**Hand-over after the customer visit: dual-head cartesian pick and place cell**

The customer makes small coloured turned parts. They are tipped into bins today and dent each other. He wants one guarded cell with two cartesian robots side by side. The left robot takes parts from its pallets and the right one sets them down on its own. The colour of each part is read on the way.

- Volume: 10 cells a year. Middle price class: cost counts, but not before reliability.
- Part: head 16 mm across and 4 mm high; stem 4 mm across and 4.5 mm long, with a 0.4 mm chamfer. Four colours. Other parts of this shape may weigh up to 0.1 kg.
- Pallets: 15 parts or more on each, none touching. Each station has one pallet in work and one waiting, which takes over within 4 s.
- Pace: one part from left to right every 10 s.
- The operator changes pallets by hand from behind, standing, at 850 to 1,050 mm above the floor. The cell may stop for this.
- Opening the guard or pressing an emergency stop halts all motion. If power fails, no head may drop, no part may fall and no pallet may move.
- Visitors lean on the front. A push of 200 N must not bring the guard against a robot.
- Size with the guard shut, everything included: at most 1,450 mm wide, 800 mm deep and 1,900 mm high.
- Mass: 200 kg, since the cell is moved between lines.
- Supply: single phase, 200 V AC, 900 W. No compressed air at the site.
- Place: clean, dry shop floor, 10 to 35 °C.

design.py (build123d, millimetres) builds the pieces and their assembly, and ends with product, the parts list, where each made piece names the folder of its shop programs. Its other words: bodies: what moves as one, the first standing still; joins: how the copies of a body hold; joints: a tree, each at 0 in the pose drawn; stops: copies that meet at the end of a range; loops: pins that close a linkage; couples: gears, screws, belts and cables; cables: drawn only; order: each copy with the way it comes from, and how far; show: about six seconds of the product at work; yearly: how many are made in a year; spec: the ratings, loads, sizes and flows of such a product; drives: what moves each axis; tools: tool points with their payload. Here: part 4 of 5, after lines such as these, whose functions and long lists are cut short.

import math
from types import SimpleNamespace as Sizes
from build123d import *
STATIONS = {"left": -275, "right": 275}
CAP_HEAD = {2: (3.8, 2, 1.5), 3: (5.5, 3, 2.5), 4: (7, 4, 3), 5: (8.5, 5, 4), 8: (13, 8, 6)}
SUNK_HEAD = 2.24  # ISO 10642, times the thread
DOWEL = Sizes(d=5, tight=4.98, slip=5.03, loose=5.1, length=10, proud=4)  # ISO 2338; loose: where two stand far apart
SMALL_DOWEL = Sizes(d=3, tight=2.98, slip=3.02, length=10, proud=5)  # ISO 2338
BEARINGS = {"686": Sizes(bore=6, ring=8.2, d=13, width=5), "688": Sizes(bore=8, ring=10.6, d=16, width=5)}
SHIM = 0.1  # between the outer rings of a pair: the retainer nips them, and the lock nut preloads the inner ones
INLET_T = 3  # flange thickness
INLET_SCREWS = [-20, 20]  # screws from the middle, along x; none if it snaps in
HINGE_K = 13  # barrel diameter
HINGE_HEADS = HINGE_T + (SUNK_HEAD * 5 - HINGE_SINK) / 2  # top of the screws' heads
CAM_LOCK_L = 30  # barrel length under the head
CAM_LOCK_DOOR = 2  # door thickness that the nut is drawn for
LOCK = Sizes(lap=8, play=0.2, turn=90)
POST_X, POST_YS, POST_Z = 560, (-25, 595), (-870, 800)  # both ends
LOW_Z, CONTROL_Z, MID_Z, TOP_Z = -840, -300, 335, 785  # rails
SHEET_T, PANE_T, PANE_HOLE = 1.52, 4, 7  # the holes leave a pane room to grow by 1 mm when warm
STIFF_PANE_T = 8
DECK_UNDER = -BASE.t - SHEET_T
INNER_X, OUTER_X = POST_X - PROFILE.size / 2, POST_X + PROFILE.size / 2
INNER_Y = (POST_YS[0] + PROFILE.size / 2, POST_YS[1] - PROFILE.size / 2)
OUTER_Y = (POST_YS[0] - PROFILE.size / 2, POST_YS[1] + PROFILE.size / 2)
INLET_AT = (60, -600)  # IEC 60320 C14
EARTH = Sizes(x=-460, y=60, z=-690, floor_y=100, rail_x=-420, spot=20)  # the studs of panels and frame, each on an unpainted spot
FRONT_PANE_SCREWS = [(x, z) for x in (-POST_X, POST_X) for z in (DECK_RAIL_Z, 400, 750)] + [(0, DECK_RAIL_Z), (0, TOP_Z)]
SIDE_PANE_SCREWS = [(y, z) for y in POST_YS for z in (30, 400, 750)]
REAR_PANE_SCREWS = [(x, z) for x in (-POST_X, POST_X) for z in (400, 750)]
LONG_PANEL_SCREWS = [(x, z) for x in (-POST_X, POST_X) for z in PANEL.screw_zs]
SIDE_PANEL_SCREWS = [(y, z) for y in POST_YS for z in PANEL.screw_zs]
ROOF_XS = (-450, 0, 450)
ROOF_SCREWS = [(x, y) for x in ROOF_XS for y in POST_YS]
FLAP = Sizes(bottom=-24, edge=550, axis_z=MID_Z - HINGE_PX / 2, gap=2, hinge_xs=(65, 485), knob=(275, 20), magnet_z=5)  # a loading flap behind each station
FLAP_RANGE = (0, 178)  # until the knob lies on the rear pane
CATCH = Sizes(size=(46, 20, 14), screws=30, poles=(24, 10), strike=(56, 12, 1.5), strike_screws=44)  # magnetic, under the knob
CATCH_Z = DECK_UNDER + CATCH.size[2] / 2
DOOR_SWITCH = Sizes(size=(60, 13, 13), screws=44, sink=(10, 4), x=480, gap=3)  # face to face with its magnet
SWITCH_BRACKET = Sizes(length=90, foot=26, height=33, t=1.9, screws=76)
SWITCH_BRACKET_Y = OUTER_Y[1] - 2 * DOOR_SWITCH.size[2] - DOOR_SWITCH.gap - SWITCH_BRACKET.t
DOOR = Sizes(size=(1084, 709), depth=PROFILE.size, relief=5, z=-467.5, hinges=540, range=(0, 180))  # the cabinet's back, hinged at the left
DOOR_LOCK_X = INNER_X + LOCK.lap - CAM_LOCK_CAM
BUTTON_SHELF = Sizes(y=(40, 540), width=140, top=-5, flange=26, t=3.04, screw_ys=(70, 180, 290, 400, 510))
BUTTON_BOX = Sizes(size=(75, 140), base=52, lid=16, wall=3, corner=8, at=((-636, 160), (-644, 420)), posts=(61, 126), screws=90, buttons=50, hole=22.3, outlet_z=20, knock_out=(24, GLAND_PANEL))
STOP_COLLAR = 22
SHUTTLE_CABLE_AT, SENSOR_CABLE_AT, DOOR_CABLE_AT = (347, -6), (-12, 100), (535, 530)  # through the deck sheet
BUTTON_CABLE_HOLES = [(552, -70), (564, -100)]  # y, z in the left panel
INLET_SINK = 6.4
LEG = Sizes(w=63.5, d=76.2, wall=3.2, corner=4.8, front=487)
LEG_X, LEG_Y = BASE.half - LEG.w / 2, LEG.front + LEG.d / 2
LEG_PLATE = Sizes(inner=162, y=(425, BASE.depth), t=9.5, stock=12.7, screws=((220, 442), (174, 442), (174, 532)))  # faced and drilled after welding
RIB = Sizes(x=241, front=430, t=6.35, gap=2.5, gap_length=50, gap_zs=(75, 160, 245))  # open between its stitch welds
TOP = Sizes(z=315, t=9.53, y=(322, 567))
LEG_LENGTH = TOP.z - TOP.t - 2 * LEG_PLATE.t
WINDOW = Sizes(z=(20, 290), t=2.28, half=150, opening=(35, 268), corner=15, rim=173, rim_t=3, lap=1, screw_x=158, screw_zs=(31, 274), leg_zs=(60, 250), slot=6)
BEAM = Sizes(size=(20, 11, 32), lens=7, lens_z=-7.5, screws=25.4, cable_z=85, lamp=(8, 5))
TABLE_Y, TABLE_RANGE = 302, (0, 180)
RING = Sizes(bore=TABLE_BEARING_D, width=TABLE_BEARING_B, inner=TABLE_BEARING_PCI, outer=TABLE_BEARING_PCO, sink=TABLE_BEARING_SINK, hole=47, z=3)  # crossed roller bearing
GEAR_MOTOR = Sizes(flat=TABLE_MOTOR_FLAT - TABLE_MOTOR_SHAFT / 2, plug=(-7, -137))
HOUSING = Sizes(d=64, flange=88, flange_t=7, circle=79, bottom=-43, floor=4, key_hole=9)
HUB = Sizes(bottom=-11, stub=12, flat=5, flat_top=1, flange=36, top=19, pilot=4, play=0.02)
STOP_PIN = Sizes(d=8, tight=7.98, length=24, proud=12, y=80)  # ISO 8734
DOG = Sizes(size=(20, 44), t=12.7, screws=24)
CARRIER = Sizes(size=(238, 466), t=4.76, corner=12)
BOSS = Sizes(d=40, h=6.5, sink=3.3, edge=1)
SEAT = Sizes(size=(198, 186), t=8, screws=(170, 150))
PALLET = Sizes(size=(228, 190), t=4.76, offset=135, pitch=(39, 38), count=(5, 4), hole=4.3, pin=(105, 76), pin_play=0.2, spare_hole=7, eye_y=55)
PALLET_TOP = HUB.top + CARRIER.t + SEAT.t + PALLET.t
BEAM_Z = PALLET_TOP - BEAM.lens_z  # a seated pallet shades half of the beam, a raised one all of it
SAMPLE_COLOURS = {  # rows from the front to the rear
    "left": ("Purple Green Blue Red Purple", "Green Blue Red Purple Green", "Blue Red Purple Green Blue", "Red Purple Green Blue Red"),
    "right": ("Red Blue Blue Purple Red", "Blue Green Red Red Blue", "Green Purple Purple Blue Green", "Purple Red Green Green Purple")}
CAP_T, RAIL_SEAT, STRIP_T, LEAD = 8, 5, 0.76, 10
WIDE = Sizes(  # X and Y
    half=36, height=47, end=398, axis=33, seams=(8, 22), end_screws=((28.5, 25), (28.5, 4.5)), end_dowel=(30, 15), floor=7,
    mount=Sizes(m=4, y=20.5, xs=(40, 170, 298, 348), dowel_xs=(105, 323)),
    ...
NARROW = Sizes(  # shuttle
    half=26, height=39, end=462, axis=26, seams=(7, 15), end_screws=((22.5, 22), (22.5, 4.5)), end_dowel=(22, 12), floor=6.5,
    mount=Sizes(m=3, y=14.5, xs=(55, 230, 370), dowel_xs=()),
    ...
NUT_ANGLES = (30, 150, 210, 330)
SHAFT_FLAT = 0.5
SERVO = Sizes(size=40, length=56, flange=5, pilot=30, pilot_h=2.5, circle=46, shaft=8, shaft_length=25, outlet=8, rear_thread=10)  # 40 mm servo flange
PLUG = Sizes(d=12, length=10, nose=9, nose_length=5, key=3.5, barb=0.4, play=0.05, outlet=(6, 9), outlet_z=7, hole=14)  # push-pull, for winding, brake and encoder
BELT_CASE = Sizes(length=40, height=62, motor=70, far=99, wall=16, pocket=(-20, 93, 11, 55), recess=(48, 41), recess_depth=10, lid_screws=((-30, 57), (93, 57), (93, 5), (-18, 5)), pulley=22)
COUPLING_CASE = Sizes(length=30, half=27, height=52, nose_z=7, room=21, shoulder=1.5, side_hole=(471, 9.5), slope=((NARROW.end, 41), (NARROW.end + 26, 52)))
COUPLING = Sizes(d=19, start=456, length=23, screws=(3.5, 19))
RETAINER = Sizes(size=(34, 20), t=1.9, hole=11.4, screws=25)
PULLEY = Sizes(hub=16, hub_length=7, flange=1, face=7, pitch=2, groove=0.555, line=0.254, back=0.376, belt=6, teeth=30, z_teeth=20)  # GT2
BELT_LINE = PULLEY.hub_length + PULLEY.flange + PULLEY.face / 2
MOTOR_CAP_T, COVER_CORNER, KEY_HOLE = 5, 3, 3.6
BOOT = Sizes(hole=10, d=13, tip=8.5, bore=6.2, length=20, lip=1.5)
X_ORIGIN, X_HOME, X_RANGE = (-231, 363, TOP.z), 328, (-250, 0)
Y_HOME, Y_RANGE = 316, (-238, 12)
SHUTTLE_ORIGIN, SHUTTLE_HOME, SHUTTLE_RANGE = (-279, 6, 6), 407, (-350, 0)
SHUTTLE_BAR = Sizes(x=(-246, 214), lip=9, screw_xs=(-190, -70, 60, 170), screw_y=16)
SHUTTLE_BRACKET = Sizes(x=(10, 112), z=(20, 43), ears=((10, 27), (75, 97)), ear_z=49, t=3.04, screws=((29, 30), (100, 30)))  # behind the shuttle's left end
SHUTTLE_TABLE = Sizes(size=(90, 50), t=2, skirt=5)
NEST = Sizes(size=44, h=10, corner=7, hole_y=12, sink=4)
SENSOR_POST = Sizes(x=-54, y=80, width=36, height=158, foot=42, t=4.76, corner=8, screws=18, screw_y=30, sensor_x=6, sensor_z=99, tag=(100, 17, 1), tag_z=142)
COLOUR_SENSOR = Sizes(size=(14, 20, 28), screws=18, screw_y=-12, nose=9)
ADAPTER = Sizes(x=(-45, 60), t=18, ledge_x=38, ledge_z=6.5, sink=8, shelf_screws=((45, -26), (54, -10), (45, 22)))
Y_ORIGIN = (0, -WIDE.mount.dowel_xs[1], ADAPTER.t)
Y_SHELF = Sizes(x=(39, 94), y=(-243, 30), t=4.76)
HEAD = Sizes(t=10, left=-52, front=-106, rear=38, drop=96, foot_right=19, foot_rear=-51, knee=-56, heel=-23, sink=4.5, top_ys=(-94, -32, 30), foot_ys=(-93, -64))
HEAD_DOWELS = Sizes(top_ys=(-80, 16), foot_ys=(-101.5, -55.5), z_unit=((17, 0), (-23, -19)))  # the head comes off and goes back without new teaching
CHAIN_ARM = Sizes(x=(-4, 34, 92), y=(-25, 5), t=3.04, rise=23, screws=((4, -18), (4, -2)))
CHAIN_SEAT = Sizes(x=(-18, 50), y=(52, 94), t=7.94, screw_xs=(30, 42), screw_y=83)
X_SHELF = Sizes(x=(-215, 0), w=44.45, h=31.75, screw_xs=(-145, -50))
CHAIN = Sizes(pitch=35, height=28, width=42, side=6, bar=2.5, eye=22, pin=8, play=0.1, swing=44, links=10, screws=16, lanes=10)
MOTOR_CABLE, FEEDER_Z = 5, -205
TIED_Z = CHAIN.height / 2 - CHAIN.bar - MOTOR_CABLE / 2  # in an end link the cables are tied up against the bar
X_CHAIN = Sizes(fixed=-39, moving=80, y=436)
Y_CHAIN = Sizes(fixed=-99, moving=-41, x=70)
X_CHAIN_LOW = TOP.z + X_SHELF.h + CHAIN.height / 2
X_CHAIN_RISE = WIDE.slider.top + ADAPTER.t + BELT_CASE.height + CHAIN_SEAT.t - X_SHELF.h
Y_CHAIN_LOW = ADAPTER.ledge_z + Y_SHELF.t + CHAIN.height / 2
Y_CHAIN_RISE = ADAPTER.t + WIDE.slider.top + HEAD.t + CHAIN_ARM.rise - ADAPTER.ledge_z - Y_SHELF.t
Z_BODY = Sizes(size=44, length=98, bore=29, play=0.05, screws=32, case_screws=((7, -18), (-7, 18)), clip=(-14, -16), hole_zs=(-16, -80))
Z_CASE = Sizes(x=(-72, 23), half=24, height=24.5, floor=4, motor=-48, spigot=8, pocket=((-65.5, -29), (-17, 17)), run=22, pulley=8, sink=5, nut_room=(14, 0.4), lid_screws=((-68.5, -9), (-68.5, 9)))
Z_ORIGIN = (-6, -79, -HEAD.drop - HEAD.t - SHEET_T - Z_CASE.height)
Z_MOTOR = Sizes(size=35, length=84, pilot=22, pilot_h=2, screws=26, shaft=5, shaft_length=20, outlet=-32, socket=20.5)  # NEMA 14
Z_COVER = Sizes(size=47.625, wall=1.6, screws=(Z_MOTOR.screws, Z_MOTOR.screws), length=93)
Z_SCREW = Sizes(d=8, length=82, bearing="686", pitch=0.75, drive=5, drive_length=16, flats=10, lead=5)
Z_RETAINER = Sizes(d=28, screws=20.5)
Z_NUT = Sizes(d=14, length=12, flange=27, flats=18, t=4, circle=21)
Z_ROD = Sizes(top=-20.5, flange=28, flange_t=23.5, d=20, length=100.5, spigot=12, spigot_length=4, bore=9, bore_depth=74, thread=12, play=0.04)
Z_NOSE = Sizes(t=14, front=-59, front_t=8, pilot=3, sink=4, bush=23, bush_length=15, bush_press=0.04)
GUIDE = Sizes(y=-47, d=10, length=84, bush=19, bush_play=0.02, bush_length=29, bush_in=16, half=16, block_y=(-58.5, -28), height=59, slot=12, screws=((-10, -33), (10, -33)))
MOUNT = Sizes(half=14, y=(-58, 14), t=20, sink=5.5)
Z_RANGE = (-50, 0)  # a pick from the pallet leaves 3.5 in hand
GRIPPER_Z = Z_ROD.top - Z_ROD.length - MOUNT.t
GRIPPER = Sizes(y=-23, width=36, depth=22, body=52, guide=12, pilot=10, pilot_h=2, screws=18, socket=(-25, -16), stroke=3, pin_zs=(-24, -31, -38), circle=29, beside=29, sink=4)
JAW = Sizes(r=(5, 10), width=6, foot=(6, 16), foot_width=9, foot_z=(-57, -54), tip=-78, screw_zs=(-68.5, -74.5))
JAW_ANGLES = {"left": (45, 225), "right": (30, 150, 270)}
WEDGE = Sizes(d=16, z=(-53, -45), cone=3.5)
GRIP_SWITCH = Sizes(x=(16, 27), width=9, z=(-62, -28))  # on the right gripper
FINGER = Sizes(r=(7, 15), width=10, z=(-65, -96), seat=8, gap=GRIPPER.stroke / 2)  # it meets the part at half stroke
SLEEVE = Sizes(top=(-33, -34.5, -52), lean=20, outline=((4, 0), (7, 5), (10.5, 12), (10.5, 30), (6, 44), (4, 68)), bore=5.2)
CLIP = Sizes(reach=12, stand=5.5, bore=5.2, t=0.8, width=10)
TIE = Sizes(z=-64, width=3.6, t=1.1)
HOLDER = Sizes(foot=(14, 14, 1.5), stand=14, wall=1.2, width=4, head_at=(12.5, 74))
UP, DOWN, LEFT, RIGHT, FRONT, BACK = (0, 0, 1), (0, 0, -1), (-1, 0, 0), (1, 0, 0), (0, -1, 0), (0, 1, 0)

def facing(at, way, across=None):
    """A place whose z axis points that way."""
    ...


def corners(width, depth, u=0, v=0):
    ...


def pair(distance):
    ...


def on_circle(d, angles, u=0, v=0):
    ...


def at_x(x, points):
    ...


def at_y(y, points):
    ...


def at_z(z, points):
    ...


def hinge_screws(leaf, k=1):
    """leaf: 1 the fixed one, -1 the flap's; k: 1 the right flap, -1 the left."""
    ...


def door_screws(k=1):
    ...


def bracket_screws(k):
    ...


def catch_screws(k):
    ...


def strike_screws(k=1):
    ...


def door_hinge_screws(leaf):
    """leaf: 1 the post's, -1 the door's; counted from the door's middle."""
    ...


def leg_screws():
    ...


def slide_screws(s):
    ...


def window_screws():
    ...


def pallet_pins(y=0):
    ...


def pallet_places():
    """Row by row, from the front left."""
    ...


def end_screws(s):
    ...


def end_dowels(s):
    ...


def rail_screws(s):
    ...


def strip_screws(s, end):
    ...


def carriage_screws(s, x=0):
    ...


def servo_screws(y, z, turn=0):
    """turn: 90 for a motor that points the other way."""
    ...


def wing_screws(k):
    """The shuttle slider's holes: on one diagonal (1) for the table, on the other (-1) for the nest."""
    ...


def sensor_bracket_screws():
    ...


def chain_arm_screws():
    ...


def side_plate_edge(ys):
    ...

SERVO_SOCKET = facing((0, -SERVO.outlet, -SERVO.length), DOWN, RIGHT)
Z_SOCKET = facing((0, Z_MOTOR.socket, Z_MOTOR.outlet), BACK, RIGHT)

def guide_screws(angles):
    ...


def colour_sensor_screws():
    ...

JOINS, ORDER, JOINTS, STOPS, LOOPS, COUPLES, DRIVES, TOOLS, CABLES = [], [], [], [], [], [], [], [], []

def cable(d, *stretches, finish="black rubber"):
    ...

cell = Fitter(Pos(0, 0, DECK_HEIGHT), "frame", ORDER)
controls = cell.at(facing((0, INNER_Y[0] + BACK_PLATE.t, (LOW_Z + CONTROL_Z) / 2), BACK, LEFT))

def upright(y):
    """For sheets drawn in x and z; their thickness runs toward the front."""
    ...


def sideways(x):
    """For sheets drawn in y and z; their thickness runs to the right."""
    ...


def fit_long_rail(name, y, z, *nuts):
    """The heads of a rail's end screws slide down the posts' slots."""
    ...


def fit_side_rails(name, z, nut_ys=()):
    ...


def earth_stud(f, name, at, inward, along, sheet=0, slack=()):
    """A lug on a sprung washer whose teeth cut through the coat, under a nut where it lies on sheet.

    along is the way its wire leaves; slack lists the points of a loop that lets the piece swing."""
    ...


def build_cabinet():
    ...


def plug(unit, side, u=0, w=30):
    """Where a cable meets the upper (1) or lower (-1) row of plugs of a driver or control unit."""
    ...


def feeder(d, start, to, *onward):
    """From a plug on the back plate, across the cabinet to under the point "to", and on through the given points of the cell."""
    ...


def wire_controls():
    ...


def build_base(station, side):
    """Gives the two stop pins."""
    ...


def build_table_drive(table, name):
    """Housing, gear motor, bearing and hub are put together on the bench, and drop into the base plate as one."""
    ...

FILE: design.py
def build_turntable(station, side):
    name, pins = f"{side} table", build_base(station, side)
    table = station.at(Pos(0, TABLE_Y, 0))
    top = table.joint(name, "hinge", (0, 0, RING.z + RING.width / 2), UP, TABLE_RANGE)
    build_table_drive(table, name)
    z = HUB.top + CARRIER.t
    halves = [Rot(0, 0, angle) * Pos(0, -PALLET.offset, z) for angle in TABLE_RANGE]
    bench = top.aside()
    carrier = bench.put("Carrier", Pos(0, 0, HUB.top))
    for half in halves:
        for piece, place in zip(("Pallet pin", "Key pin"), pallet_pins()):
            bench.put(piece, half * Pos(place), press=carrier)
    dog = bench.put("Table dog", Pos(0, STOP_PIN.y, HUB.top - DOG.t), DOWN)
    bench.screws("M5x12", [(0, STOP_PIN.y + v, z) for v in pair(DOG.screws)], UP, "Countersunk screw")
    top.fit(f"{side} carrier", bench)
    # The gears' backlash would be 5 mm at a pallet's corner. So the motor creeps onto a stop and winds the coupling's spider up to 2 N m;
    # then its brake closes, and the spider keeps the dog on the pin with the power off. A sensor tells that it is there.
    STOPS.extend({"joint": name, "at": angle, "between": [dog, pin]} for angle, pin in zip(TABLE_RANGE, pins))
    top.put("Table boss", Pos(0, 0, z))
    top.screws("M3x20", at_z(z + BOSS.h - BOSS.sink, on_circle(RING.inner, range(0, 360, 60))))
    for half, y in zip(halves, pair(2 * PALLET.offset)):
        seat = top.put("Pallet seat", half)
        top.screws("M4x12", at_z(z + SEAT.t, corners(*SEAT.screws, 0, y)), UP, "Countersunk screw")
        pallet = top.put("Pallet", half * Pos(0, 0, SEAT.t), rests=seat)
        if (y < 0) == (side == "left"):
            for colour, (u, v) in zip(" ".join(SAMPLE_COLOURS[side]).split(), pallet_places()):
                top.put(f"{colour} sample", Pos(u, y + v, PALLET_TOP), UP, 20, rests=pallet)
    cable(MOTOR_CABLE, feeder(MOTOR_CABLE, plug(name, 1, 0, 45), (STATIONS[side], TABLE_Y + GEAR_MOTOR.plug[0], HOUSING.bottom + GEAR_MOTOR.plug[1])))


def build_stand(station, side):
    for k, hand in ((-1, "left"), (1, "right")):
        flat = Pos(0, 0, LEG_PLATE.t) * Rot(0, 180, 0) if k < 0 else Location()
        bench = station.aside()  # MIG welded, faced to height and drilled, then painted
        foot = bench.put("Leg foot", flat)
        leg = bench.put("Leg", Pos(k * LEG_X, LEG_Y, 0), weld=foot)
        head = bench.put("Leg head", Pos(0, 0, LEG_PLATE.t + LEG_LENGTH) * flat, weld=leg)
        rib = bench.put("Leg rib", sideways(RIB.x if k > 0 else -RIB.x - RIB.t), FRONT, 70, weld=leg)
        JOINS.extend([[rib, foot, "weld"], [rib, head, "weld"]])
        station.fit(f"{side} stand's {hand} leg", bench)
        station.screws("M8x25", [(k * x, y, LEG_PLATE.t) for x, y in LEG_PLATE.screws])
        face = station.at(Pos(k * LEG_X, LEG.front, 0))
        depth, height = BEAM.size[1:]
        face.put("Leg grommet", facing((0, 0, BEAM.cable_z), FRONT), FRONT, 10, snap=leg)
        face.put("Beam sensor", Pos(0, -depth / 2, BEAM_Z) * Rot(0, 0, 90 + 90 * k), FRONT, 20)
        face.also("Red lamp" if k < 0 else "Yellow lamp", Pos(0, -depth / 2, BEAM_Z + height / 2))
        face.screws("M3x16", [(0, -depth, BEAM_Z + v) for v in pair(BEAM.screws)], FRONT)
        inside = (-k * 11, LEG.d / 2 + 4)
        cable(3, feeder(3, plug("Controller", 1, (38 if side == "left" else 22) + 4 * k), (STATIONS[side] + k * LEG_X + inside[0], LEG.front + inside[1], 0)),
              face.run(3, (*inside, 40), (*inside, BEAM.cable_z), (0, 14, BEAM.cable_z), (0, -12, BEAM.cable_z), (k * 14, -28, BEAM.cable_z),
                       (k * 14, -28, 14), (k * 6, -depth / 2, 14), (k * 6, -depth / 2, BEAM_Z - height / 2)))
    bench = station.aside()
    plate = bench.put("Top plate", Pos(0, 0, TOP.z))
    bench.at(Pos(X_ORIGIN)).dowels(DOWEL, [(x, WIDE.mount.y, 0) for x in WIDE.mount.dowel_xs], UP, plate)
    bench.put("Cable bush", Pos(LEG_X, LEG_Y, TOP.z), UP, 15, snap=plate)
    station.fit(f"{side} top plate", bench)
    station.screws("M6x16", at_z(TOP.z, leg_screws()), UP, "Countersunk screw")
    if side == "left":
        y = LEG.front + LEG.d
        bench = station.aside()
        bench.put("Window frame", upright(y + WINDOW.t))
        bench.put("Window rim", upright(y + WINDOW.t + WINDOW.rim_t), BACK)
        bench.screws("M5x12", at_y(y, window_screws()), FRONT, "Button screw")
        bench.nuts(5, at_y(y + WINDOW.t + WINDOW.rim_t, window_screws()), BACK)
        station.fit("window", bench, BACK, 12)
        station.screws("M3x8", [(x, y + WINDOW.t, z) for x in (-LEG_X, LEG_X) for z in WINDOW.leg_zs], BACK, "Button screw")


def build_slide(f, name, s, home, limits, side=0):
    """A ball screw slide; side is the sign of a folded motor's y, 0 for a motor in line. Gives the slider's fitter and the motor's plug."""
    own = lambda wide, narrow: wide if side else narrow
    axial = lambda x, y=0, flat=UP: facing((x, y, s.axis), RIGHT, flat)
    b, shoulder, motor_y = BEARINGS[s.screw.bearing], s.screw.shoulder, side * BELT_CASE.motor
    moving = f.joint(name, "slide", (home, 0, RAIL_SEAT + s.rail.height), RIGHT, limits)
    spindle = f.joint(f"{name} screw", "hinge", (shoulder, 0, s.axis), RIGHT)
    rotor = f.joint(f"{name} motor", "hinge", (s.end, motor_y, s.axis), RIGHT) if side else spindle

    bench = f.aside()
    base = bench.put(own("Slide base", "Shuttle base"))
    for x, way in ((CAP_T, LEFT), (s.end, RIGHT)):
        bench.dowels(SMALL_DOWEL, at_x(x, end_dowels(s)), way, base)
    if not side:
        bench.put("Shuttle bracket", upright(s.half + SHUTTLE_BRACKET.t), BACK)
        bench.screws("M3x10", at_y(s.half + SHUTTLE_BRACKET.t, SHUTTLE_BRACKET.screws), BACK, "Button screw")
    f.fit(f"{name} base", bench)
    f.screws(own("M4x16", "M3x12"), at_z(s.floor, slide_screws(s)[4 if side < 0 else 0:]))
    f.put(own("Guide rail", "Shuttle rail"), Pos(0, 0, RAIL_SEAT))
    f.screws(s.rail.screw, at_z(RAIL_SEAT + s.rail.height - s.rail.sink, rail_screws(s)))
    # The arm, fully out, rolls each of X's two carriages with 6.4 N m: a twelfth of its static rating.
    moving.many(own("Guide carriage", "Shuttle carriage"), [Pos(home + x, 0, RAIL_SEAT) for x in s.slider.carriages], RIGHT, 145)

    bench = moving.aside()
    slider = bench.put(own("Slider", "Shuttle slider"), Pos(home, 0, 0))
    nut = bench.put(own("Ball nut", "Shuttle ball nut"), axial(home + s.slider.x[0], 0, BACK), LEFT, 180)
    screw = bench.at(body=spindle.body).also(own("Ball screw", "Shuttle ball screw"), axial(shoulder))
    bench.screws("M3x10", at_x(home + s.slider.x[0] - s.nut.t, on_circle(s.nut.circle, NUT_ANGLES, 0, s.axis)), LEFT)
    JOINS.append([bench.at(body=f.body).bearing("686", axial(CAP_T - BEARINGS["686"].width), spindle, LEFT), screw, "press"])  # its outer ring floats in the cap
    if side:
        bench.dowels(DOWEL, [(home, y, s.slider.top) for y in pair(s.slider.holes[1])], UP, slider)
    f.fit(f"{name} slider", bench)
    moving.screws(own("M3x25", "M3x20"), at_z(s.slider.head, carriage_screws(s, home)))

    bench = f.aside()
    case = bench.put(("Coupling case", "X belt case", "Y belt case")[side])
    collar = shoulder + 2 * b.width + SHIM
    floor, mouth, way = own((shoulder, collar, RIGHT), (collar, shoulder, LEFT))
    bench.bearing_pair(s.screw.bearing, (floor, 0, s.axis), spindle, way)
    outside = mouth + way[0] * RETAINER.t
    retainer = bench.put("Bearing retainer", facing((mouth, 0, s.axis), way, BACK), way)
    bench.screws("M3x8", [(outside, y, s.axis) for y in pair(RETAINER.screws)], way, "Button screw")
    bench.put("Bumper", facing((own(s.end, outside), 0, s.axis), LEFT), LEFT, glue=own(case, retainer))
    f.fit(f"{name} bearing housing", bench, RIGHT, 50)
    f.screws("M3x25", at_x(s.end + BELT_CASE.wall, end_screws(s)), RIGHT, sunk=own(BELT_CASE, COUPLING_CASE).length - BELT_CASE.wall)
    spindle.put(f"Lock nut M{b.bore}", axial(collar), RIGHT, 45)

    bench = f.aside()
    cap = bench.put(own("Slide cap", "Shuttle cap"))
    bench.put("Bumper", axial(CAP_T), RIGHT, glue=cap)
    f.fit(f"{name} cap", bench, LEFT, 20)
    f.screws("M3x12", at_x(CAP_HEAD[3][1], end_screws(s)), LEFT, sunk=CAP_HEAD[3][1])

    flange = s.end + own(BELT_CASE.recess_depth, COUPLING_CASE.length)
    back = own(LEFT, RIGHT)
    if side:
        f.many("Pillar", [facing(p, LEFT, BACK) for p in at_x(s.end, corners(*s.cover.screws, motor_y, s.axis))], LEFT, 10)
    else:
        spindle.put("Coupling", axial(COUPLING.start), RIGHT)
    motor = facing((flange, motor_y, s.axis), -Vector(back), own(BACK, FRONT))
    stator = f.put("Servo stator", motor, back, 40)
    shaft = rotor.also("Servo rotor", facing((flange, motor_y, s.axis), -Vector(back), UP))
    first, second = at_x(flange + back[0] * SERVO.flange, servo_screws(motor_y, s.axis, own(0, 90)))
    if side:
        x = s.end + BELT_CASE.pulley
        f.put("Motor strap", axial(s.end + BELT_CASE.wall, motor_y, BACK), RIGHT, 30)
        f.screws("M4x16", [first], back, sunk=SERVO.length)  # left loose: the motor is slid in, and the belt rolled over the flanges
        wheels = [spindle.put("Screw pulley", axial(x), RIGHT, 25), rotor.put("Motor pulley", axial(x, motor_y), RIGHT, 25)]
        belt = f.put("Belt", axial(x + BELT_LINE, motor_y / 2, BACK), "wound")
        f.screws("M4x16", [second], back, sunk=SERVO.length)  # both are tightened while the motor is drawn out with 30 N
        for fitter, y, d in ((spindle, 0, s.screw.drive), (rotor, motor_y, SERVO.shaft)):
            fitter.put("Set screw M3x4", Pos(x + PULLEY.hub_length / 2, y, s.axis + d / 2 - SHAFT_FLAT + 4), UP, 30)
        COUPLES.append({"follows": rotor.body, "drive": spindle.body, "between": wheels[::-1], "belt": belt})
        end = s.end + BELT_CASE.length
        f.put("Belt lid", sideways(end) if side > 0 else facing((end + SHEET_T, 0, 0), LEFT, FRONT), RIGHT, 20)
        f.screws("M3x8", [(end + SHEET_T, side * y, z) for y, z in BELT_CASE.lid_screws], RIGHT, "Button screw")
    else:
        f.screws("M4x10", [first, second], back, sunk=SERVO.length)
        for x, d in zip(COUPLING.screws, (s.screw.drive, SERVO.shaft)):
            spindle.put("Set screw M3x4", Pos(COUPLING.start + x, 0, s.axis + d / 2 - SHAFT_FLAT + 4), UP, 30)

    f.put("Servo plug", motor * SERVO_SOCKET, back, 10, snap=stator)  # its lead is threaded through boot, cap and cover beforehand
    cover = f.at(facing((own(s.end, flange), motor_y, s.axis), back, (0, back[0], 0)))
    cover.put(own("Motor cover", "Shuttle motor cover"), travel=70)
    lid = cover.put(own("Motor cap", "Shuttle motor cap"), Pos(0, 0, s.cover.length), UP, 20)
    cover.put("Cable boot", Pos(0, -SERVO.outlet, s.cover.length + MOTOR_CAP_T), UP, 15, snap=lid)
    cover.screws(own("M3x30", "M3x25"), at_z(s.cover.length + MOTOR_CAP_T, corners(*s.cover.screws)))
    f.put(own("Slide strip", "Shuttle strip"), Pos(0, 0, s.height), [(home + s.slider.x[0] - s.strip.end - 5, 0, 0), (0, 0, 30)])
    f.many("Strip clamp", [Pos(x, 0, s.height + STRIP_T) for x in s.strip.screw_xs], UP, 20)
    f.screws("M3x6", at_z(s.height + 2 * STRIP_T, strip_screws(s, 0) + strip_screws(s, 1)), UP, "Button screw")

    COUPLES.append({"follows": spindle.body, "drive": name, "ratio": -360 / LEAD, "between": [screw, nut], "unit": True})
    # 0.16 N m x 2 pi x 0.9 / 10 mm = 90 N; the drivers stop at the 0.25 N m that the belt carries. 3,000 rpm = 500 mm/s.
    DRIVES.append({"joint": name, "by": [stator, shaft], "rated": 90, "peak": 140, "speed": 500})
    return moving, f.via((flange + back[0] * (SERVO.length + PLUG.length), motor_y, s.axis - SERVO.outlet), -Vector(back))


def chain_pivots(end, rise):
    """The pins of a chain that runs out along x from the origin, turns up through a half circle and ends at (end, rise)."""
    r = rise / 2

    def on_path(s, bend):
        a = min(max(s - bend, 0) / r, math.pi)
        return min(s, bend) + r * math.sin(a) - max(s - bend - math.pi * r, 0), r - r * math.cos(a)

    bend = CHAIN.pitch
    for _ in range(12):
        s, pivots = 0, [(0, 0)]
        for _ in range(CHAIN.links):
            for _ in range(7):
                s += CHAIN.pitch - math.dist(on_path(s, bend), pivots[-1])
            pivots.append(on_path(s, bend))
        bend += (end - pivots[-1][0]) / 2
    return pivots


def chain_shape(axis, travel=0):
    """Each link's pivot, its slope, and its angle to the link before it."""
    ends, rise = {"X": (X_CHAIN, X_CHAIN_RISE), "Y": (Y_CHAIN, Y_CHAIN_RISE)}[axis[-1]]
    pivots = chain_pivots(ends.fixed - ends.moving - travel, rise)
    slopes = [math.degrees(math.atan2(abs(b[1] - a[1]), b[0] - a[0])) for a, b in zip(pivots, pivots[1:])]
    return pivots, slopes, [b - a for a, b in zip([0] + slopes, slopes)]

def build_chain(f, axis, carried, last_screw):
    """Gives the fitters of all its links, from the fixed end to the moving one, and each end's fitter and upward sign."""
    c, floor = CHAIN, CHAIN.height / 2 - CHAIN.bar
    pivots, slopes, bends = chain_shape(axis)
    links, ends = [f.at(Pos(-c.pitch, 0, 0))], []
    last = f.at(Pos(pivots[-1][0], 0, pivots[-1][1]) * Rot(0, 180, 0), carried.body)
    for end, up, size in ((links[0], 1, "M4x8"), (last, -1, last_screw)):  # the screws go in at the open end, and the key through the opposite bar
        ends.append((end, up))
        end.put("Chain link", way=(0, 0, up))
        end.many(f"Button screw {size}", [facing((c.pitch / 2, y, -up * floor), (0, 0, up)) for y in pair(c.screws)], [(0, 0, up * 14), (up * c.pitch, 0, 0)])
    for i, ((x, z), slope, bend) in enumerate(zip(pivots, slopes, bends)):
        before = f.at(Pos(x, 0, z) * Rot(0, -slope, 0), links[-1].body)
        links.append(before.joint(f"{axis} link {i + 1}", "hinge", (0, 0, 0), FRONT, (round(-bend, 3), round(c.swing - bend, 1)), limp=True))
        links[-1].put("Chain link", way="opened")  # its cheeks spring over the pins of the link before
    LOOPS.append({"between": [links[-1].body, carried.body], "at": last.point((0, 0, 0)), "axis": last.way(BACK)})
    return links + [last], ends


def through_chain(links, lane):
    places = [(lane * MOTOR_CABLE, TIED_Z), *[(lane * CHAIN.lanes, 0)] * CHAIN.links, (lane * MOTOR_CABLE, -TIED_Z)]
    return [link.via((CHAIN.pitch / 2, y, z), RIGHT)[0] for link, (y, z) in zip(links, places)]


def build_gripper(hand, side):
    name, kind = f"{side} grip", {"left": "Two", "right": "Three"}[side] + " jaw gripper"
    body = hand.put(f"{kind} body", way=DOWN)
    hand.also(f"{kind} guide")
    if side == "right":
        hand.also(f"{kind} switch")
        cable(3, hand.via((23, 0, GRIP_SWITCH.z[1]), (1, 0, 1)), hand.via((38, 6, -12), UP), hand.via((27, 14, -2), LEFT), hand.via((10.8, 14.4, -8), (-2, -1, -1)))
    wedge = hand.joint(name, "slide", (0, 0, WEDGE.z[0]), UP, (0, GRIPPER.stroke)).also(f"{kind} wedge")
    jaws = [hand.at(Rot(0, 0, a)).joint(f"{side} jaw {i + 1}", "slide", (JAW.r[1], 0, JAW.foot_z[0]), LEFT, (0, GRIPPER.stroke)) for i, a in enumerate(JAW_ANGLES[side])]
    for jaw in jaws:
        COUPLES.append({"follows": jaw.body, "drive": name, "ratio": 1, "between": [jaw.also(f"{kind} jaw"), wedge], "unit": True})
    hand.screws("M2x12", at_z(GRIPPER.sink - GRIPPER.body - GRIPPER.guide, guide_screws(JAW_ANGLES[side])), DOWN, sunk=GRIPPER.sink)
    for jaw in jaws:
        jaw.put("Finger", way=RIGHT, travel=20)
        jaw.screws("M3x10", [(FINGER.r[1], 0, z) for z in JAW.screw_zs], RIGHT, "Button screw")
    hand.screws("M3x20", [(x, 0, MOUNT.t - MOUNT.sink) for x in pair(GRIPPER.screws)])
    DRIVES.append({"joint": name, "by": [body, wedge], "rated": 14, "peak": 20, "speed": 30})
    TOOLS.append({"on": body, "at": hand.point((0, 0, FINGER.z[1] + 3)), "payload_kg": 0.1})


def build_z_unit(z, side):
    """Gives the fitter of the rod and all that it carries, and the motor's cover."""
    name, c, b = f"{side} Z", Z_CASE, BEARINGS[Z_SCREW.bearing]
    ram = z.joint(name, "slide", (0, 0, -Z_BODY.length), UP, Z_RANGE)
    spindle = z.joint(f"{name} screw", "hinge", (0, 0, 0), UP)
    rotor = z.joint(f"{name} motor", "hinge", (c.motor, 0, 0), UP)
    keyed = Rot(0, 0, 90)  # flats and set screws face the key holes at the rear
    z.dowels(SMALL_DOWEL, at_z(c.height, HEAD_DOWELS.z_unit), UP, z.put("Z belt case"))
    shoulder, collar = -c.spigot - SHIM, 2 * b.width - c.spigot
    z.bearing_pair(Z_SCREW.bearing, (0, 0, collar), spindle, DOWN)
    z.put("Z retainer", Pos(0, 0, shoulder - RETAINER.t), DOWN)
    z.screws("M3x8", [(0, y, shoulder - RETAINER.t) for y in pair(Z_RETAINER.screws)], DOWN, "Button screw")
    z.put("Z body", way=DOWN)
    z.screws("M3x25", at_z(c.height - c.sink, Z_BODY.case_screws))

    bench = ram.aside()
    bench.put("Z rod", Pos(0, 0, Z_ROD.top))
    nut = bench.put("Z ball nut", Pos(0, 0, Z_ROD.top) * Rot(180, 0, 0), UP, 80)
    screw = bench.at(body=spindle.body).also("Z ball screw", Pos(0, 0, shoulder) * keyed)
    bench.screws("M3x10", at_z(Z_ROD.top + Z_NUT.t, on_circle(Z_NUT.circle, NUT_ANGLES)))
    z.fit(f"{name} rod", bench, DOWN, 130)
    spindle.put(f"Lock nut M{b.bore}", Pos(0, 0, collar))

    stator = z.put("Z stator", Pos(c.motor, 0, 0), DOWN)
    shaft = rotor.also("Z rotor", Pos(c.motor, 0, 0) * keyed)
    heads, shafts = at_z(c.floor, corners(Z_MOTOR.screws, Z_MOTOR.screws, c.motor)), ((rotor, c.motor), (spindle, 0))
    z.screws("M3x8", heads[:2])  # left loose until the belt is on
    wheels = [fitter.put("Z pulley", Pos(x, 0, c.pulley) * keyed) for fitter, x in shafts]
    belt = z.put("Z belt", Pos(c.motor / 2, 0, c.pulley + BELT_LINE), "wound")
    z.screws("M3x8", heads[2:])  # all four are tightened while the motor is drawn out with 25 N
    for fitter, x in shafts:
        fitter.put("Set screw M3x4", facing((x, Z_MOTOR.shaft / 2 - SHAFT_FLAT + 4, c.pulley + PULLEY.hub_length / 2), BACK), BACK, 30)
    z.put("Z lid", Pos(0, 0, c.height))
    z.screws("M3x8", at_z(c.height + SHEET_T, c.lid_screws), UP, "Button screw")
    cover = z.at(Pos(c.motor, 0, 0) * Rot(180, 0, 0))
    tube = cover.put("Z motor cover", travel=100)
    z.put("Angled plug", Pos(c.motor, 0, 0) * Z_SOCKET, BACK, 15, snap=stator)
    cover.put("Z motor cap", Pos(0, 0, Z_COVER.length))
    cover.screws("M3x16", at_z(Z_COVER.length + MOTOR_CAP_T - CAP_HEAD[3][1], corners(*Z_COVER.screws)))

    under = -Z_BODY.length - Z_NOSE.t
    bench = z.at(Pos(0, 0, under)).aside()
    nose = bench.put("Z nose")
    bench.put("Rod bush", Pos(0, 0, 1), press=nose)
    bench.put("Ball bush", Pos(0, GUIDE.y, Z_NOSE.front_t + GUIDE.bush_in - GUIDE.bush_length), glue=nose)  # retaining compound: a press would pinch its balls
    bench.put("Guide block", Pos(0, 0, Z_NOSE.front_t))
    bench.screws("M4x12", at_z(Z_NOSE.sink, GUIDE.screws), DOWN)
    z.fit(f"{name} nose", bench, DOWN)
    z.screws("M4x20", at_z(under + Z_NOSE.sink, corners(Z_BODY.screws, Z_BODY.screws)), DOWN)

    bench = ram.at(Pos(0, 0, GRIPPER_Z)).aside()
    bench.put("Gripper mount")
    build_gripper(bench.at(Pos(0, GRIPPER.y, 0)), side)
    bench.put("Guide rod", Pos(0, GUIDE.y, MOUNT.t - Z_ROD.spigot_length))
    bench.screws("M5x20", [(0, GUIDE.y, MOUNT.sink)], DOWN)
    z.fit(f"{side} gripper", bench, DOWN, 100)
    ram.screws("M5x20", [(0, 0, GRIPPER_Z + MOUNT.sink)], DOWN)

    COUPLES.append({"follows": spindle.body, "drive": name, "ratio": -360 / Z_SCREW.lead, "between": [screw, nut], "unit": True})
    COUPLES.append({"follows": rotor.body, "drive": spindle.body, "between": wheels, "belt": belt})
    # 0.07 N m at speed x 2 pi x 0.9 / 5 mm = 80 N; 1,500 rpm = 125 mm/s.
    DRIVES.append({"joint": name, "by": [stator, shaft], "rated": 80, "peak": 150, "speed": 125, "brake": True})
    return ram, tube


def build_robot(station, side):
    arm, x_plug = build_slide(station.at(Pos(X_ORIGIN)), f"{side} X", WIDE, X_HOME, X_RANGE, 1)
    station.put("X chain shelf", Pos(0, X_CHAIN.y, TOP.z + X_SHELF.h / 2))
    station.screws("M4x16", [(x, X_CHAIN.y, TOP.z - TOP.t) for x in X_SHELF.screw_xs], DOWN)
    arm = arm.at(Pos(X_HOME, 0, WIDE.slider.top))
    adapter = arm.put("Arm adapter")
    arm.screws("M4x20", at_z(ADAPTER.t - ADAPTER.sink, corners(*WIDE.slider.holes)))
    arm.dowels(DOWEL, [(WIDE.mount.y, 0, ADAPTER.t)], UP, adapter)  # one only: Y is squared about it
    arm.put("Y chain shelf", Pos(0, 0, ADAPTER.ledge_z))
    arm.screws("M4x10", at_z(ADAPTER.ledge_z + Y_SHELF.t, ADAPTER.shelf_screws))
    head, y_plug = build_slide(arm.at(Pos(Y_ORIGIN) * Rot(0, 0, 90)), f"{side} Y", WIDE, Y_HOME, Y_RANGE, -1)
    seat = ADAPTER.t + BELT_CASE.height
    arm.put("Chain seat", Pos(0, 0, seat))
    arm.screws("M4x16", [(x, CHAIN_SEAT.screw_y, seat + CHAIN_SEAT.t) for x in CHAIN_SEAT.screw_xs], UP, "Countersunk screw")

    head, h = head.at(Pos(Y_HOME, 0, WIDE.slider.top) * Rot(0, 0, -90)), HEAD
    head.put("Head top plate")
    head.screws("M4x16", at_z(h.t - h.sink, corners(*WIDE.slider.holes[::-1])))
    hanging = head.aside()
    ram, tube = build_z_unit(hanging.at(Pos(Z_ORIGIN)), side)
    bracket = head.aside()
    plate = bracket.put("Head side plate")
    bracket.dowels(SMALL_DOWEL, at_z(0, side_plate_edge(HEAD_DOWELS.top_ys)), UP, plate)
    bracket.dowels(SMALL_DOWEL, at_z(-h.drop, side_plate_edge(HEAD_DOWELS.foot_ys)), DOWN, plate)
    bracket.put("Head foot plate", Pos(0, 0, -h.drop - h.t), DOWN)
    bracket.screws("M4x16", at_z(h.sink - h.drop - h.t, side_plate_edge(h.foot_ys)), DOWN)
    hanging.fit(f"{side} head bracket", bracket)
    hanging.screws("M4x45", at_z(-h.drop, corners(Z_BODY.screws, Z_BODY.screws, *Z_ORIGIN[:2])))
    head.fit(f"{side} head", hanging, [(0, 0, -SMALL_DOWEL.proud - 1), (-90, 0, 0)])
    head.screws("M4x16", at_z(h.t - h.sink, side_plate_edge(h.top_ys)))
    head.put("Chain arm", Pos(0, 0, h.t))
    head.screws("M4x10", at_z(h.t + CHAIN_ARM.t, CHAIN_ARM.screws))

    x_chain, x_ends = build_chain(station.at(Pos(X_CHAIN.fixed, X_CHAIN.y, X_CHAIN_LOW) * Rot(0, 0, 180)), f"{side} X", arm, "M4x8")
    y_chain, y_ends = build_chain(arm.at(Pos(Y_CHAIN.x, Y_CHAIN.fixed, Y_CHAIN_LOW) * Rot(0, 0, -90)), f"{side} Y", head, "M4x12")
    head.nuts(4, at_z(h.t + CHAIN_ARM.rise - CHAIN_ARM.t, chain_arm_screws()), DOWN, "Insert nut")
    for end, up in x_ends + y_ends:
        end.put("Chain tie", facing((CHAIN.pitch / 2, 0, 0), RIGHT, (0, up, 0)), "tied")
    z = head.at(Pos(Z_ORIGIN))
    clip = Vector(Z_BODY.clip[0], -Z_BODY.size / 2, Z_BODY.clip[1])
    z.put("Cable clip", facing(clip, FRONT, RIGHT), FRONT, 20)
    z.screws("M3x5", [clip - (0, CLIP.t, 0)], FRONT, "Button screw")
    z.put("Cable holder", facing((h.left - Z_ORIGIN[0], *HOLDER.head_at), LEFT, BACK), LEFT, 20, glue=plate)
    sleeve = z.put("Connector sleeve", way=FRONT, travel=40)
    JOINS.append([z.put("Cable tie", Pos(0, 0, TIE.z), "tied", tie=tube), sleeve, "tie"])

    # Four cables rise through the right leg. One ends at the X motor; three ride the X chain, and two of them the Y chain too.
    d, low = MOTOR_CABLE, TOP.z + WIDE.axis - SERVO.outlet
    rising = lambda axis, y: feeder(d, plug(f"{side} {axis}", 1, 0, 45), (STATIONS[side] + LEG_X, y, 0))
    y = LEG_Y - 10.5
    cable(d, rising("X", y), station.run(d, (LEG_X, y, 250), (LEG_X, y, low), (52, y, low), (52, X_ORIGIN[1] + BELT_CASE.motor, low), (80, X_ORIGIN[1] + BELT_CASE.motor, low)), x_plug)
    x_entry, y_entry = X_CHAIN_LOW + TIED_Z, Y_CHAIN_LOW + TIED_Z
    high, loop = X_CHAIN_LOW + X_CHAIN_RISE - TOP.z - WIDE.slider.top, clip + (-CLIP.reach, -CLIP.stand, 0)
    lean = Vector(-math.sin(math.radians(SLEEVE.lean)), 0, -math.cos(math.radians(SLEEVE.lean)))
    crown = h.t + CHAIN_ARM.rise + CHAIN.height / 2 + TIED_Z - Z_ORIGIN[2]
    for lane, axis in ((-1, "grip"), (0, "Y"), (1, "Z")):
        y, x, along, across = LEG_Y + 3.5 + 7 * lane, 25 - 7 * lane, X_CHAIN.y + lane * CHAIN.lanes, Y_CHAIN.x + lane * CHAIN.lanes
        way = [rising(axis, y), station.run(d, (LEG_X, y, 250), (LEG_X, y, low), (x, y, low), (x, along, x_entry), (-1, along, x_entry)), through_chain(x_chain, -lane)]
        turn = [(22, along - X_ORIGIN[1], high + TIED_Z - 2), (across, along - X_ORIGIN[1], high)]
        if axis == "Y":
            outlet = ADAPTER.t + WIDE.axis - SERVO.outlet
            cable(d, *way, arm.run(d, *turn, (across, -38, high), (across, -38, outlet), (across, -10, outlet)), y_plug)
            continue
        way += [arm.run(d, *turn, (across, -11, high), (across, -11, y_entry), (across, -45, y_entry)), through_chain(y_chain, lane)]
        x, held = Y_CHAIN.x + lane * d - Z_ORIGIN[0], (h.left - Z_ORIGIN[0] - HOLDER.stand, HOLDER.head_at[0] + lane * d / 2)
        if axis == "Z":
            end = (Z_MOTOR.socket + PLUG.outlet_z, Z_MOTOR.outlet)
            cable(d, *way, z.run(d, (x, 80, crown), (x, 107, crown), (-64, 107, 156), (*held, 146), (*held, 52), (-84, 18, 26), (-84, *end), (Z_CASE.motor - PLUG.outlet[1], *end)))
        else:
            cable(d, *way, z.run(d, (x, 78, crown), (x, 100, crown), (-56, 100, 160), (*held, 152), (*held, 50), (-108, 8, -2), (-108, loop.Y - 2, -2), (-68, loop.Y, 22), (loop.X, loop.Y, 14), loop - (0, 0, 6)),
                  z.via(SLEEVE.top, lean), z.via(Vector(SLEEVE.top) + lean * SLEEVE.outline[-1][1], lean), z.via((-88, -32, -158), DOWN), ram.via((-62, -28, -181), RIGHT),
                  ram.via((GRIPPER.socket[0], GRIPPER.y, GRIPPER_Z + GRIPPER.socket[1] - 2), (3, 0, 1)))
            cable(3, z.via(Vector(SLEEVE.top) + lean * SLEEVE.outline[-1][1] + (2, 0, 0), lean), z.via((-84, -32, -157), DOWN), ram.via((-62, -28, -176), RIGHT),  # encoder lead
                  ram.via((GRIPPER.socket[0], GRIPPER.y, GRIPPER_Z + GRIPPER.socket[1] + 3), (3, 0, 1)))


def build_shuttle():
    cell.put("Shuttle bar")
    cell.screws("M4x12", [(x, SHUTTLE_BAR.screw_y, SHUTTLE_ORIGIN[2]) for x in SHUTTLE_BAR.screw_xs], UP, "Countersunk screw")
    slider, motor_plug = build_slide(cell.at(Pos(SHUTTLE_ORIGIN)), "shuttle", NARROW, SHUTTLE_HOME, SHUTTLE_RANGE)
    top, t = slider.at(Pos(SHUTTLE_HOME, 0, NARROW.slider.top)), SHUTTLE_TABLE.t
    top.put("Shuttle table")
    top.screws("M3x6", at_z(t, wing_screws(1)), UP, "Countersunk screw")
    nest = top.put("Nest", Pos(0, 0, t))
    top.screws("M3x12", at_z(t + NEST.h - NEST.sink, wing_screws(-1)))
    TOOLS.append({"on": nest, "at": top.point((0, NEST.hole_y, t + NEST.h)), "payload_kg": 0.1})
    outlet = (SHUTTLE_ORIGIN[0] + NARROW.end + COUPLING_CASE.length + NARROW.cover.length + MOTOR_CAP_T + BOOT.length, SHUTTLE_ORIGIN[1], SHUTTLE_ORIGIN[2] + NARROW.axis - SERVO.outlet)
    rising = [(SHUTTLE_CABLE_AT[0], 40, FEEDER_Z), *[(*SHUTTLE_CABLE_AT, z) for z in (-140, DECK_UNDER)]]
    cable(6, feeder(6, plug("shuttle", 1, 0, 45), *rising), cell.via(outlet, LEFT), motor_plug)

    p = SENSOR_POST
    stand = cell.at(Pos(p.x, p.y, 0))
    post = stand.put("Sensor post")
    stand.screws("M4x12", [(x, p.screw_y, p.t) for x in pair(p.screws)])
    stand.put("Sensor tag", facing((0, 0, p.tag_z), FRONT, RIGHT), FRONT, glue=post)
    stand.put("Lead holder", facing((0, p.t, p.height - p.corner), BACK, RIGHT), BACK, 20, glue=post)
    bench = stand.at(Pos(p.sensor_x, 0, p.sensor_z)).aside()
    bench.put("Colour sensor")
    bench.put("Sensor bracket", Pos(-COLOUR_SENSOR.size[0] / 2, 0, 0), LEFT)
    bench.screws("M3x8", [(x - SHEET_T, y, z) for x, y, z in colour_sensor_screws()], LEFT, "Button screw")
    stand.fit("colour sensor", bench, FRONT)
    stand.screws("M3x10", at_y(-SHEET_T, sensor_bracket_screws()), FRONT)
    stand.nuts(3, at_y(p.t, sensor_bracket_screws()), BACK)
    x, y, behind = p.x + p.sensor_x, p.y - COLOUR_SENSOR.size[1] / 2, p.y + p.t + HOLDER.stand
    cable(3, feeder(3, plug("Controller", 1, 52), (*SENSOR_CABLE_AT, 10), (p.x, behind, 100), (p.x, behind, p.height + 10), (p.x, y, p.height + 10), (x, y, p.sensor_z + COLOUR_SENSOR.size[2] / 2)))


def build_buttons():
    s, b = BUTTON_SHELF, BUTTON_BOX
    cell.put("Button shelf", Pos(-OUTER_X, 0, s.top), LEFT)
    cell.screws("M5x10", [(-OUTER_X - s.t, y, DECK_UNDER) for y in s.screw_ys], LEFT, "Button screw")
    lids = (("Stop lid", {"Stop button body": 0}, 8), ("Start lid", {"Start button": -b.buttons / 2, "Selector switch": b.buttons / 2}, 15))
    for (x, y), (lid, devices, terminal), (hole_y, hole_z) in zip(b.at, lids, BUTTON_CABLE_HOLES):
        box = cell.at(Pos(x, y, s.top))
        box.put("Button box")
        box.gland((0, b.size[1] / 2, b.outlet_z), BACK, b.knock_out[1])
        box.screws("M4x10", [(0, v, b.wall) for v in pair(b.screws)])
        box.nuts(4, [(0, v, -s.t) for v in pair(b.screws)], DOWN)
        bench = box.at(Pos(0, 0, b.base)).aside()
        bench.put(lid)
        for device, v in devices.items():
            bench.put(device, Pos(0, v, b.lid))
            if lid == "Stop lid":
                bench.also("Stop button head", Pos(0, v, b.lid + STOP_COLLAR))
            bench.put("Button ring", Pos(0, v, b.lid - b.wall) * Rot(180, 0, 0), DOWN)
        box.fit(lid.lower(), bench)
        box.screws("M4x20", at_z(b.base + b.lid - CAP_HEAD[4][1], corners(*b.posts)))
        z, rear, lane = s.top + b.outlet_z, y + b.size[1] / 2, -OUTER_X - 22
        outside = [(lane - 25, hole_y, hole_z), (lane - 25, hole_y, s.top + 5), (lane, hole_y - 45, s.top + 5), (lane, rear + 75, s.top + 5), (x, rear + 45, z)] if lid == "Stop lid" else [(x, hole_y, hole_z), (x, hole_y, z)]
        contacts = y + max(devices.values()) + 9.5
        cable(5, feeder(5, plug("Safety relay", 1, terminal, 70), (-INNER_X + 20, hole_y, hole_z), *outside, (x, rear - 12, z), (x, contacts, z + 9)))


def build_flap_rest(side, k):
    """The switch and the catch that a flap shuts on."""
    s, b, y, z = DOOR_SWITCH, SWITCH_BRACKET, SWITCH_BRACKET_Y, FLAP.magnet_z
    bench, holes = cell.aside(), [(x, z) for x in door_screws(k)]
    bench.put("Switch bracket", Pos(k * s.x, y, DECK_UNDER))
    bench.put("Door switch", facing((k * s.x, y + b.t, z), BACK, RIGHT), BACK)
    bench.screws("M5x20", at_y(y + b.t + s.size[2] - s.sink[1], holes), BACK, "Button screw")
    bench.nuts(5, at_y(y, holes), FRONT, "Insert nut")
    cell.fit(f"{side} flap switch", bench)
    cell.screws("M5x8", [(x, POST_YS[1], DECK_UNDER + b.t) for x in bracket_screws(k)], UP, "Button screw")
    x, middle = k * DOOR_CABLE_AT[0], y + b.t + s.size[2] / 2
    cable(3, feeder(3, plug("Safety relay", 1, -3 - 3 * k, 70), (x, DOOR_CABLE_AT[1], z), (x, middle, z), (k * (s.x + s.size[0] / 2), middle, z)))
    cell.put("Flap catch", Pos(k * FLAP.knob[0], POST_YS[1], DECK_UNDER))
    cell.screws("M5x20", [(x, POST_YS[1], DECK_UNDER + CATCH.size[2]) for x in catch_screws(k)], UP, "Button screw")


def hinge_pair(leaf, places):
    """A left and a right torque hinge, so that what they carry cannot slide off. Gives two copies that rub."""
    for place, name, turn in zip(places, ("Hinge", "Right hinge"), (0, 180)):
        place = place * Rot(0, 0, turn)
        rubbing = [leaf.put(f"{name} moving leaf", place, BACK), leaf.at(body="frame").also(f"{name} pin", place)]
        leaf.at(body="frame").also(f"{name} fixed leaf", place)
    return rubbing


def build_door():
    opening = cell.at(Pos(0, OUTER_Y[1], DOOR.z))
    door, lock = opening.at(body="door").aside(), facing((DOOR_LOCK_X, 0, 0), BACK, RIGHT)
    door.put("Cabinet door", upright(0))
    rubbing = hinge_pair(door, [facing((-INNER_X, 0, z), BACK, RIGHT) for z in pair(DOOR.hinges)])
    opening.joint("door", "hinge", (-INNER_X, HINGE_K / 2, 0), UP, DOOR.range, holds_by=rubbing, after={"door lock": LOCK.turn})
    door.screws("M5x16", at_y(HINGE_HEADS, door_hinge_screws(-1)), BACK, "Countersunk screw")
    door.nuts(5, at_y(-SHEET_T, door_hinge_screws(-1)), FRONT, "Insert nut")
    door.put("Lock barrel", lock, BACK)
    core = door.joint("door lock", "hinge", (DOOR_LOCK_X, 0, 0), BACK, (0, LOCK.turn))
    door.put("Lock ring", lock * Pos(0, 0, CAM_LOCK_DOOR - SHEET_T), FRONT, CAM_LOCK_L + 5)
    loop = [(EARTH.x - 50, INNER_Y[1] - y, LOW_Z + 45) for y in (20, 100)]
    earth_stud(door, "door", (EARTH.x, -SHEET_T, EARTH.z - DOOR.z), FRONT, DOWN, SHEET_T, loop)
    cell.fit("door", door, BACK)
    opening.screws("M5x12", at_y(HINGE_HEADS, door_hinge_screws(1)), BACK, "Countersunk screw")
    opening.at(body=core.body).put("Lock core", lock, FRONT, CAM_LOCK_L + 10)  # with its cam as one piece


def build_guard():
    front, rear = OUTER_Y
    fit_long_rail("rear middle rail", POST_YS[1], MID_Z, ([x for k in (-1, 1) for x, _ in hinge_screws(1, k)], BACK))
    fit_long_rail("front top rail", POST_YS[0], TOP_Z, ([0], FRONT), (ROOF_XS, UP))
    fit_long_rail("rear top rail", POST_YS[1], TOP_Z, (ROOF_XS, UP))
    fit_side_rails("top rail", TOP_Z)
    cell.put("Roof pane", Pos(0, 0, POST_Z[1]))
    cell.pane_screws("M5x12", at_z(POST_Z[1] + PANE_T, ROOF_SCREWS), UP)
    cell.put("Rear pane", upright(rear + PANE_T), BACK)
    cell.pane_screws("M5x12", at_y(rear + PANE_T, REAR_PANE_SCREWS), BACK)
    cell.put("Front pane", upright(front), FRONT)
    cell.pane_screws("M5x16", at_y(front - STIFF_PANE_T, FRONT_PANE_SCREWS), FRONT)

    group = cell.aside()
    group.put("Long panel", upright(front))
    earth_stud(group, "front panel", (EARTH.x, front, EARTH.z), BACK, DOWN, SHEET_T)
    cell.fit("front panel", group, FRONT)
    cell.screws("M5x8", at_y(front - SHEET_T, LONG_PANEL_SCREWS), FRONT, "Button screw")
    group = cell.aside()
    bench = group.at(sideways(-OUTER_X - SHEET_T))
    bench.put("Left panel")
    place = Pos(*INLET_AT) * Rot(0, 180, 0)
    bench.put("Mains inlet", place, DOWN)
    bench.also("Inlet rocker", place)
    ears = [(INLET_AT[0] + u, INLET_AT[1]) for u in INLET_SCREWS]
    bench.screws("M3x8", at_z(-INLET_T - (SUNK_HEAD * 3 - INLET_SINK) / 2, ears), DOWN, "Countersunk screw")
    bench.nuts(3, at_z(SHEET_T, ears), UP)
    for hole in at_z(0, BUTTON_CABLE_HOLES):
        bench.gland(hole, DOWN, SHEET_T)
    earth_stud(group, "left panel", (-OUTER_X, EARTH.y, EARTH.z), RIGHT, DOWN, SHEET_T)
    cell.fit("left panel", group, LEFT)
    group = cell.aside()
    group.put("Right panel", sideways(OUTER_X))
    earth_stud(group, "right panel", (OUTER_X, EARTH.y, EARTH.z), LEFT, DOWN, SHEET_T)
    cell.fit("right panel", group, RIGHT)
    for k in (-1, 1):
        cell.screws("M5x8", at_x(k * (OUTER_X + SHEET_T), SIDE_PANEL_SCREWS), (k, 0, 0), "Button screw")
        cell.put("Side pane", sideways(OUTER_X if k > 0 else -OUTER_X - PANE_T), (k, 0, 0))
        cell.pane_screws("M5x12", at_x(k * (OUTER_X + PANE_T), SIDE_PANE_SCREWS), (k, 0, 0))


def build_flap(side, k):
    name, inside, face = f"{side} flap", OUTER_Y[1], OUTER_Y[1] + STIFF_PANE_T
    build_flap_rest(side, k)
    flap = cell.at(body=name).aside()
    flap.put("Flap", upright(face) if k > 0 else facing((0, inside, 0), BACK, LEFT))
    rubbing = hinge_pair(flap, [facing((k * x, face, FLAP.axis_z), BACK, DOWN) for x in FLAP.hinge_xs])
    cell.joint(name, "hinge", (k * FLAP.knob[0], face + HINGE_K / 2, FLAP.axis_z), RIGHT, FLAP_RANGE, holds_by=rubbing)
    flap.screws("M5x25", at_y(face + HINGE_HEADS, hinge_screws(-1, k)), BACK, "Countersunk screw")
    flap.pane_nuts(at_y(inside, hinge_screws(-1, k)), FRONT)
    knob = [(k * FLAP.knob[0], FLAP.knob[1])]
    flap.put("Knob", facing(at_y(face, knob)[0], BACK), BACK)
    flap.pane_screws("M5x16", at_y(inside, knob), FRONT)
    magnet = [(x, FLAP.magnet_z) for x in door_screws(k)]
    flap.put("Door magnet", facing((k * DOOR_SWITCH.x, inside, FLAP.magnet_z), FRONT, RIGHT), FRONT)
    flap.screws("M5x25", at_y(inside - DOOR_SWITCH.size[2] + DOOR_SWITCH.sink[1], magnet), FRONT, "Button screw")
    flap.put("Catch strike", facing((k * FLAP.knob[0], inside, CATCH_Z), FRONT, RIGHT), FRONT)
    flap.screws("M5x20", at_y(inside - CATCH.strike[2], strike_screws(k)), FRONT, "Button screw")
    flap.pane_nuts(at_y(face, magnet + strike_screws(k)), BACK)
    cell.many("Hinge packer", [Pos(k * x, 0, MID_Z) * upright(face) for x in FLAP.hinge_xs], BACK, 20)
    cell.fit(name, flap, BACK)
    cell.screws("M5x20", at_y(face + HINGE_HEADS, hinge_screws(1, k)), BACK, "Countersunk screw")


FEEDERS = []
build_cabinet()
wire_controls()
for station_side, station_x in STATIONS.items():
    build_turntable(cell.at(Pos(station_x, 0, 0)), station_side)
    build_stand(cell.at(Pos(station_x, 0, 0)), station_side)
for station_side, station_x in reversed(STATIONS.items()):  # the right X slide's strip goes in from over the left stand
    build_robot(cell.at(Pos(station_x, 0, 0)), station_side)
build_shuttle()
build_door()
build_guard()
build_flap("left", -1)
build_flap("right", 1)
build_buttons()


def work_cycle():
    """The left robot hands a part to the shuttle, the right one lays it on its pallet, and the tables change pallets."""
    home = (X_ORIGIN[0] + X_HOME + Z_ORIGIN[0], X_ORIGIN[1] + Y_ORIGIN[1] + Y_HOME + Z_ORIGIN[1] + GRIPPER.y)
    tips = TOP.z + 2 * WIDE.slider.top + ADAPTER.t + Z_ORIGIN[2] + GRIPPER_Z + FINGER.z[1]
    nest_x, nest_y, nest_z = SHUTTLE_ORIGIN[0] + SHUTTLE_HOME, SHUTTLE_ORIGIN[1] + NEST.hole_y, SHUTTLE_ORIGIN[2] + NARROW.slider.top + SHUTTLE_TABLE.t + NEST.h
    steps, now = [], {}

    def over(side, x, y):
        return {f"{side} X": x - home[0], f"{side} Y": y - home[1]}

    def travel(seconds, goal):
        """In short steps, so that the chains roll link by link."""
        start = {axis: now.get(axis, 0) for axis in goal}
        count = math.ceil(max(abs(goal[axis] - start[axis]) for axis in goal if axis != "shuttle") / 15)
        for i in range(1, count + 1):
            move = {axis: round(start[axis] + (goal[axis] - start[axis]) * i / count, 2) for axis in goal}
            for axis in [a for a in goal if a != "shuttle"]:
                for k, (drawn, bent) in enumerate(zip(chain_shape(axis)[2], chain_shape(axis, move[axis])[2])):
                    move[f"{axis} link {k + 1}"] = round(bent - drawn, 3)
            steps.append({"move": move, "seconds": round(seconds / count, 3), "steady": True})
        now.update(goal)

    def dip(side, height, grip):
        steps.extend([{"move": {f"{side} Z": round(height + 1 - tips, 1)}, "seconds": 0.4}, {"move": {f"{side} grip": grip}, "seconds": 0.15}, {"move": {f"{side} Z": 0}, "seconds": 0.4}])

    (u0, v0), (u1, v1) = pallet_places()[5], pallet_places()[13]
    travel(0.9, {**over("left", u0, TABLE_Y - PALLET.offset + v0), "shuttle": SHUTTLE_RANGE[0]})
    dip("left", PALLET_TOP, FINGER.gap)
    travel(1, {**over("left", nest_x + SHUTTLE_RANGE[0] - STATIONS["left"], nest_y), **over("right", nest_x - STATIONS["right"], nest_y)})
    dip("left", nest_z, 0)
    steps.append({"move": {"shuttle": SENSOR_POST.x + SENSOR_POST.sensor_x - nest_x}, "seconds": 0.6})
    now.update(steps[-1]["move"])
    travel(0.9, {**over("left", *home), "shuttle": 0})
    dip("right", nest_z, FINGER.gap)
    travel(0.8, over("right", u1, TABLE_Y - PALLET.offset + v1))
    dip("right", PALLET_TOP, 0)
    return steps + [{"move": {f"{side} table": TABLE_RANGE[1] for side in STATIONS}, "seconds": 1.8}]
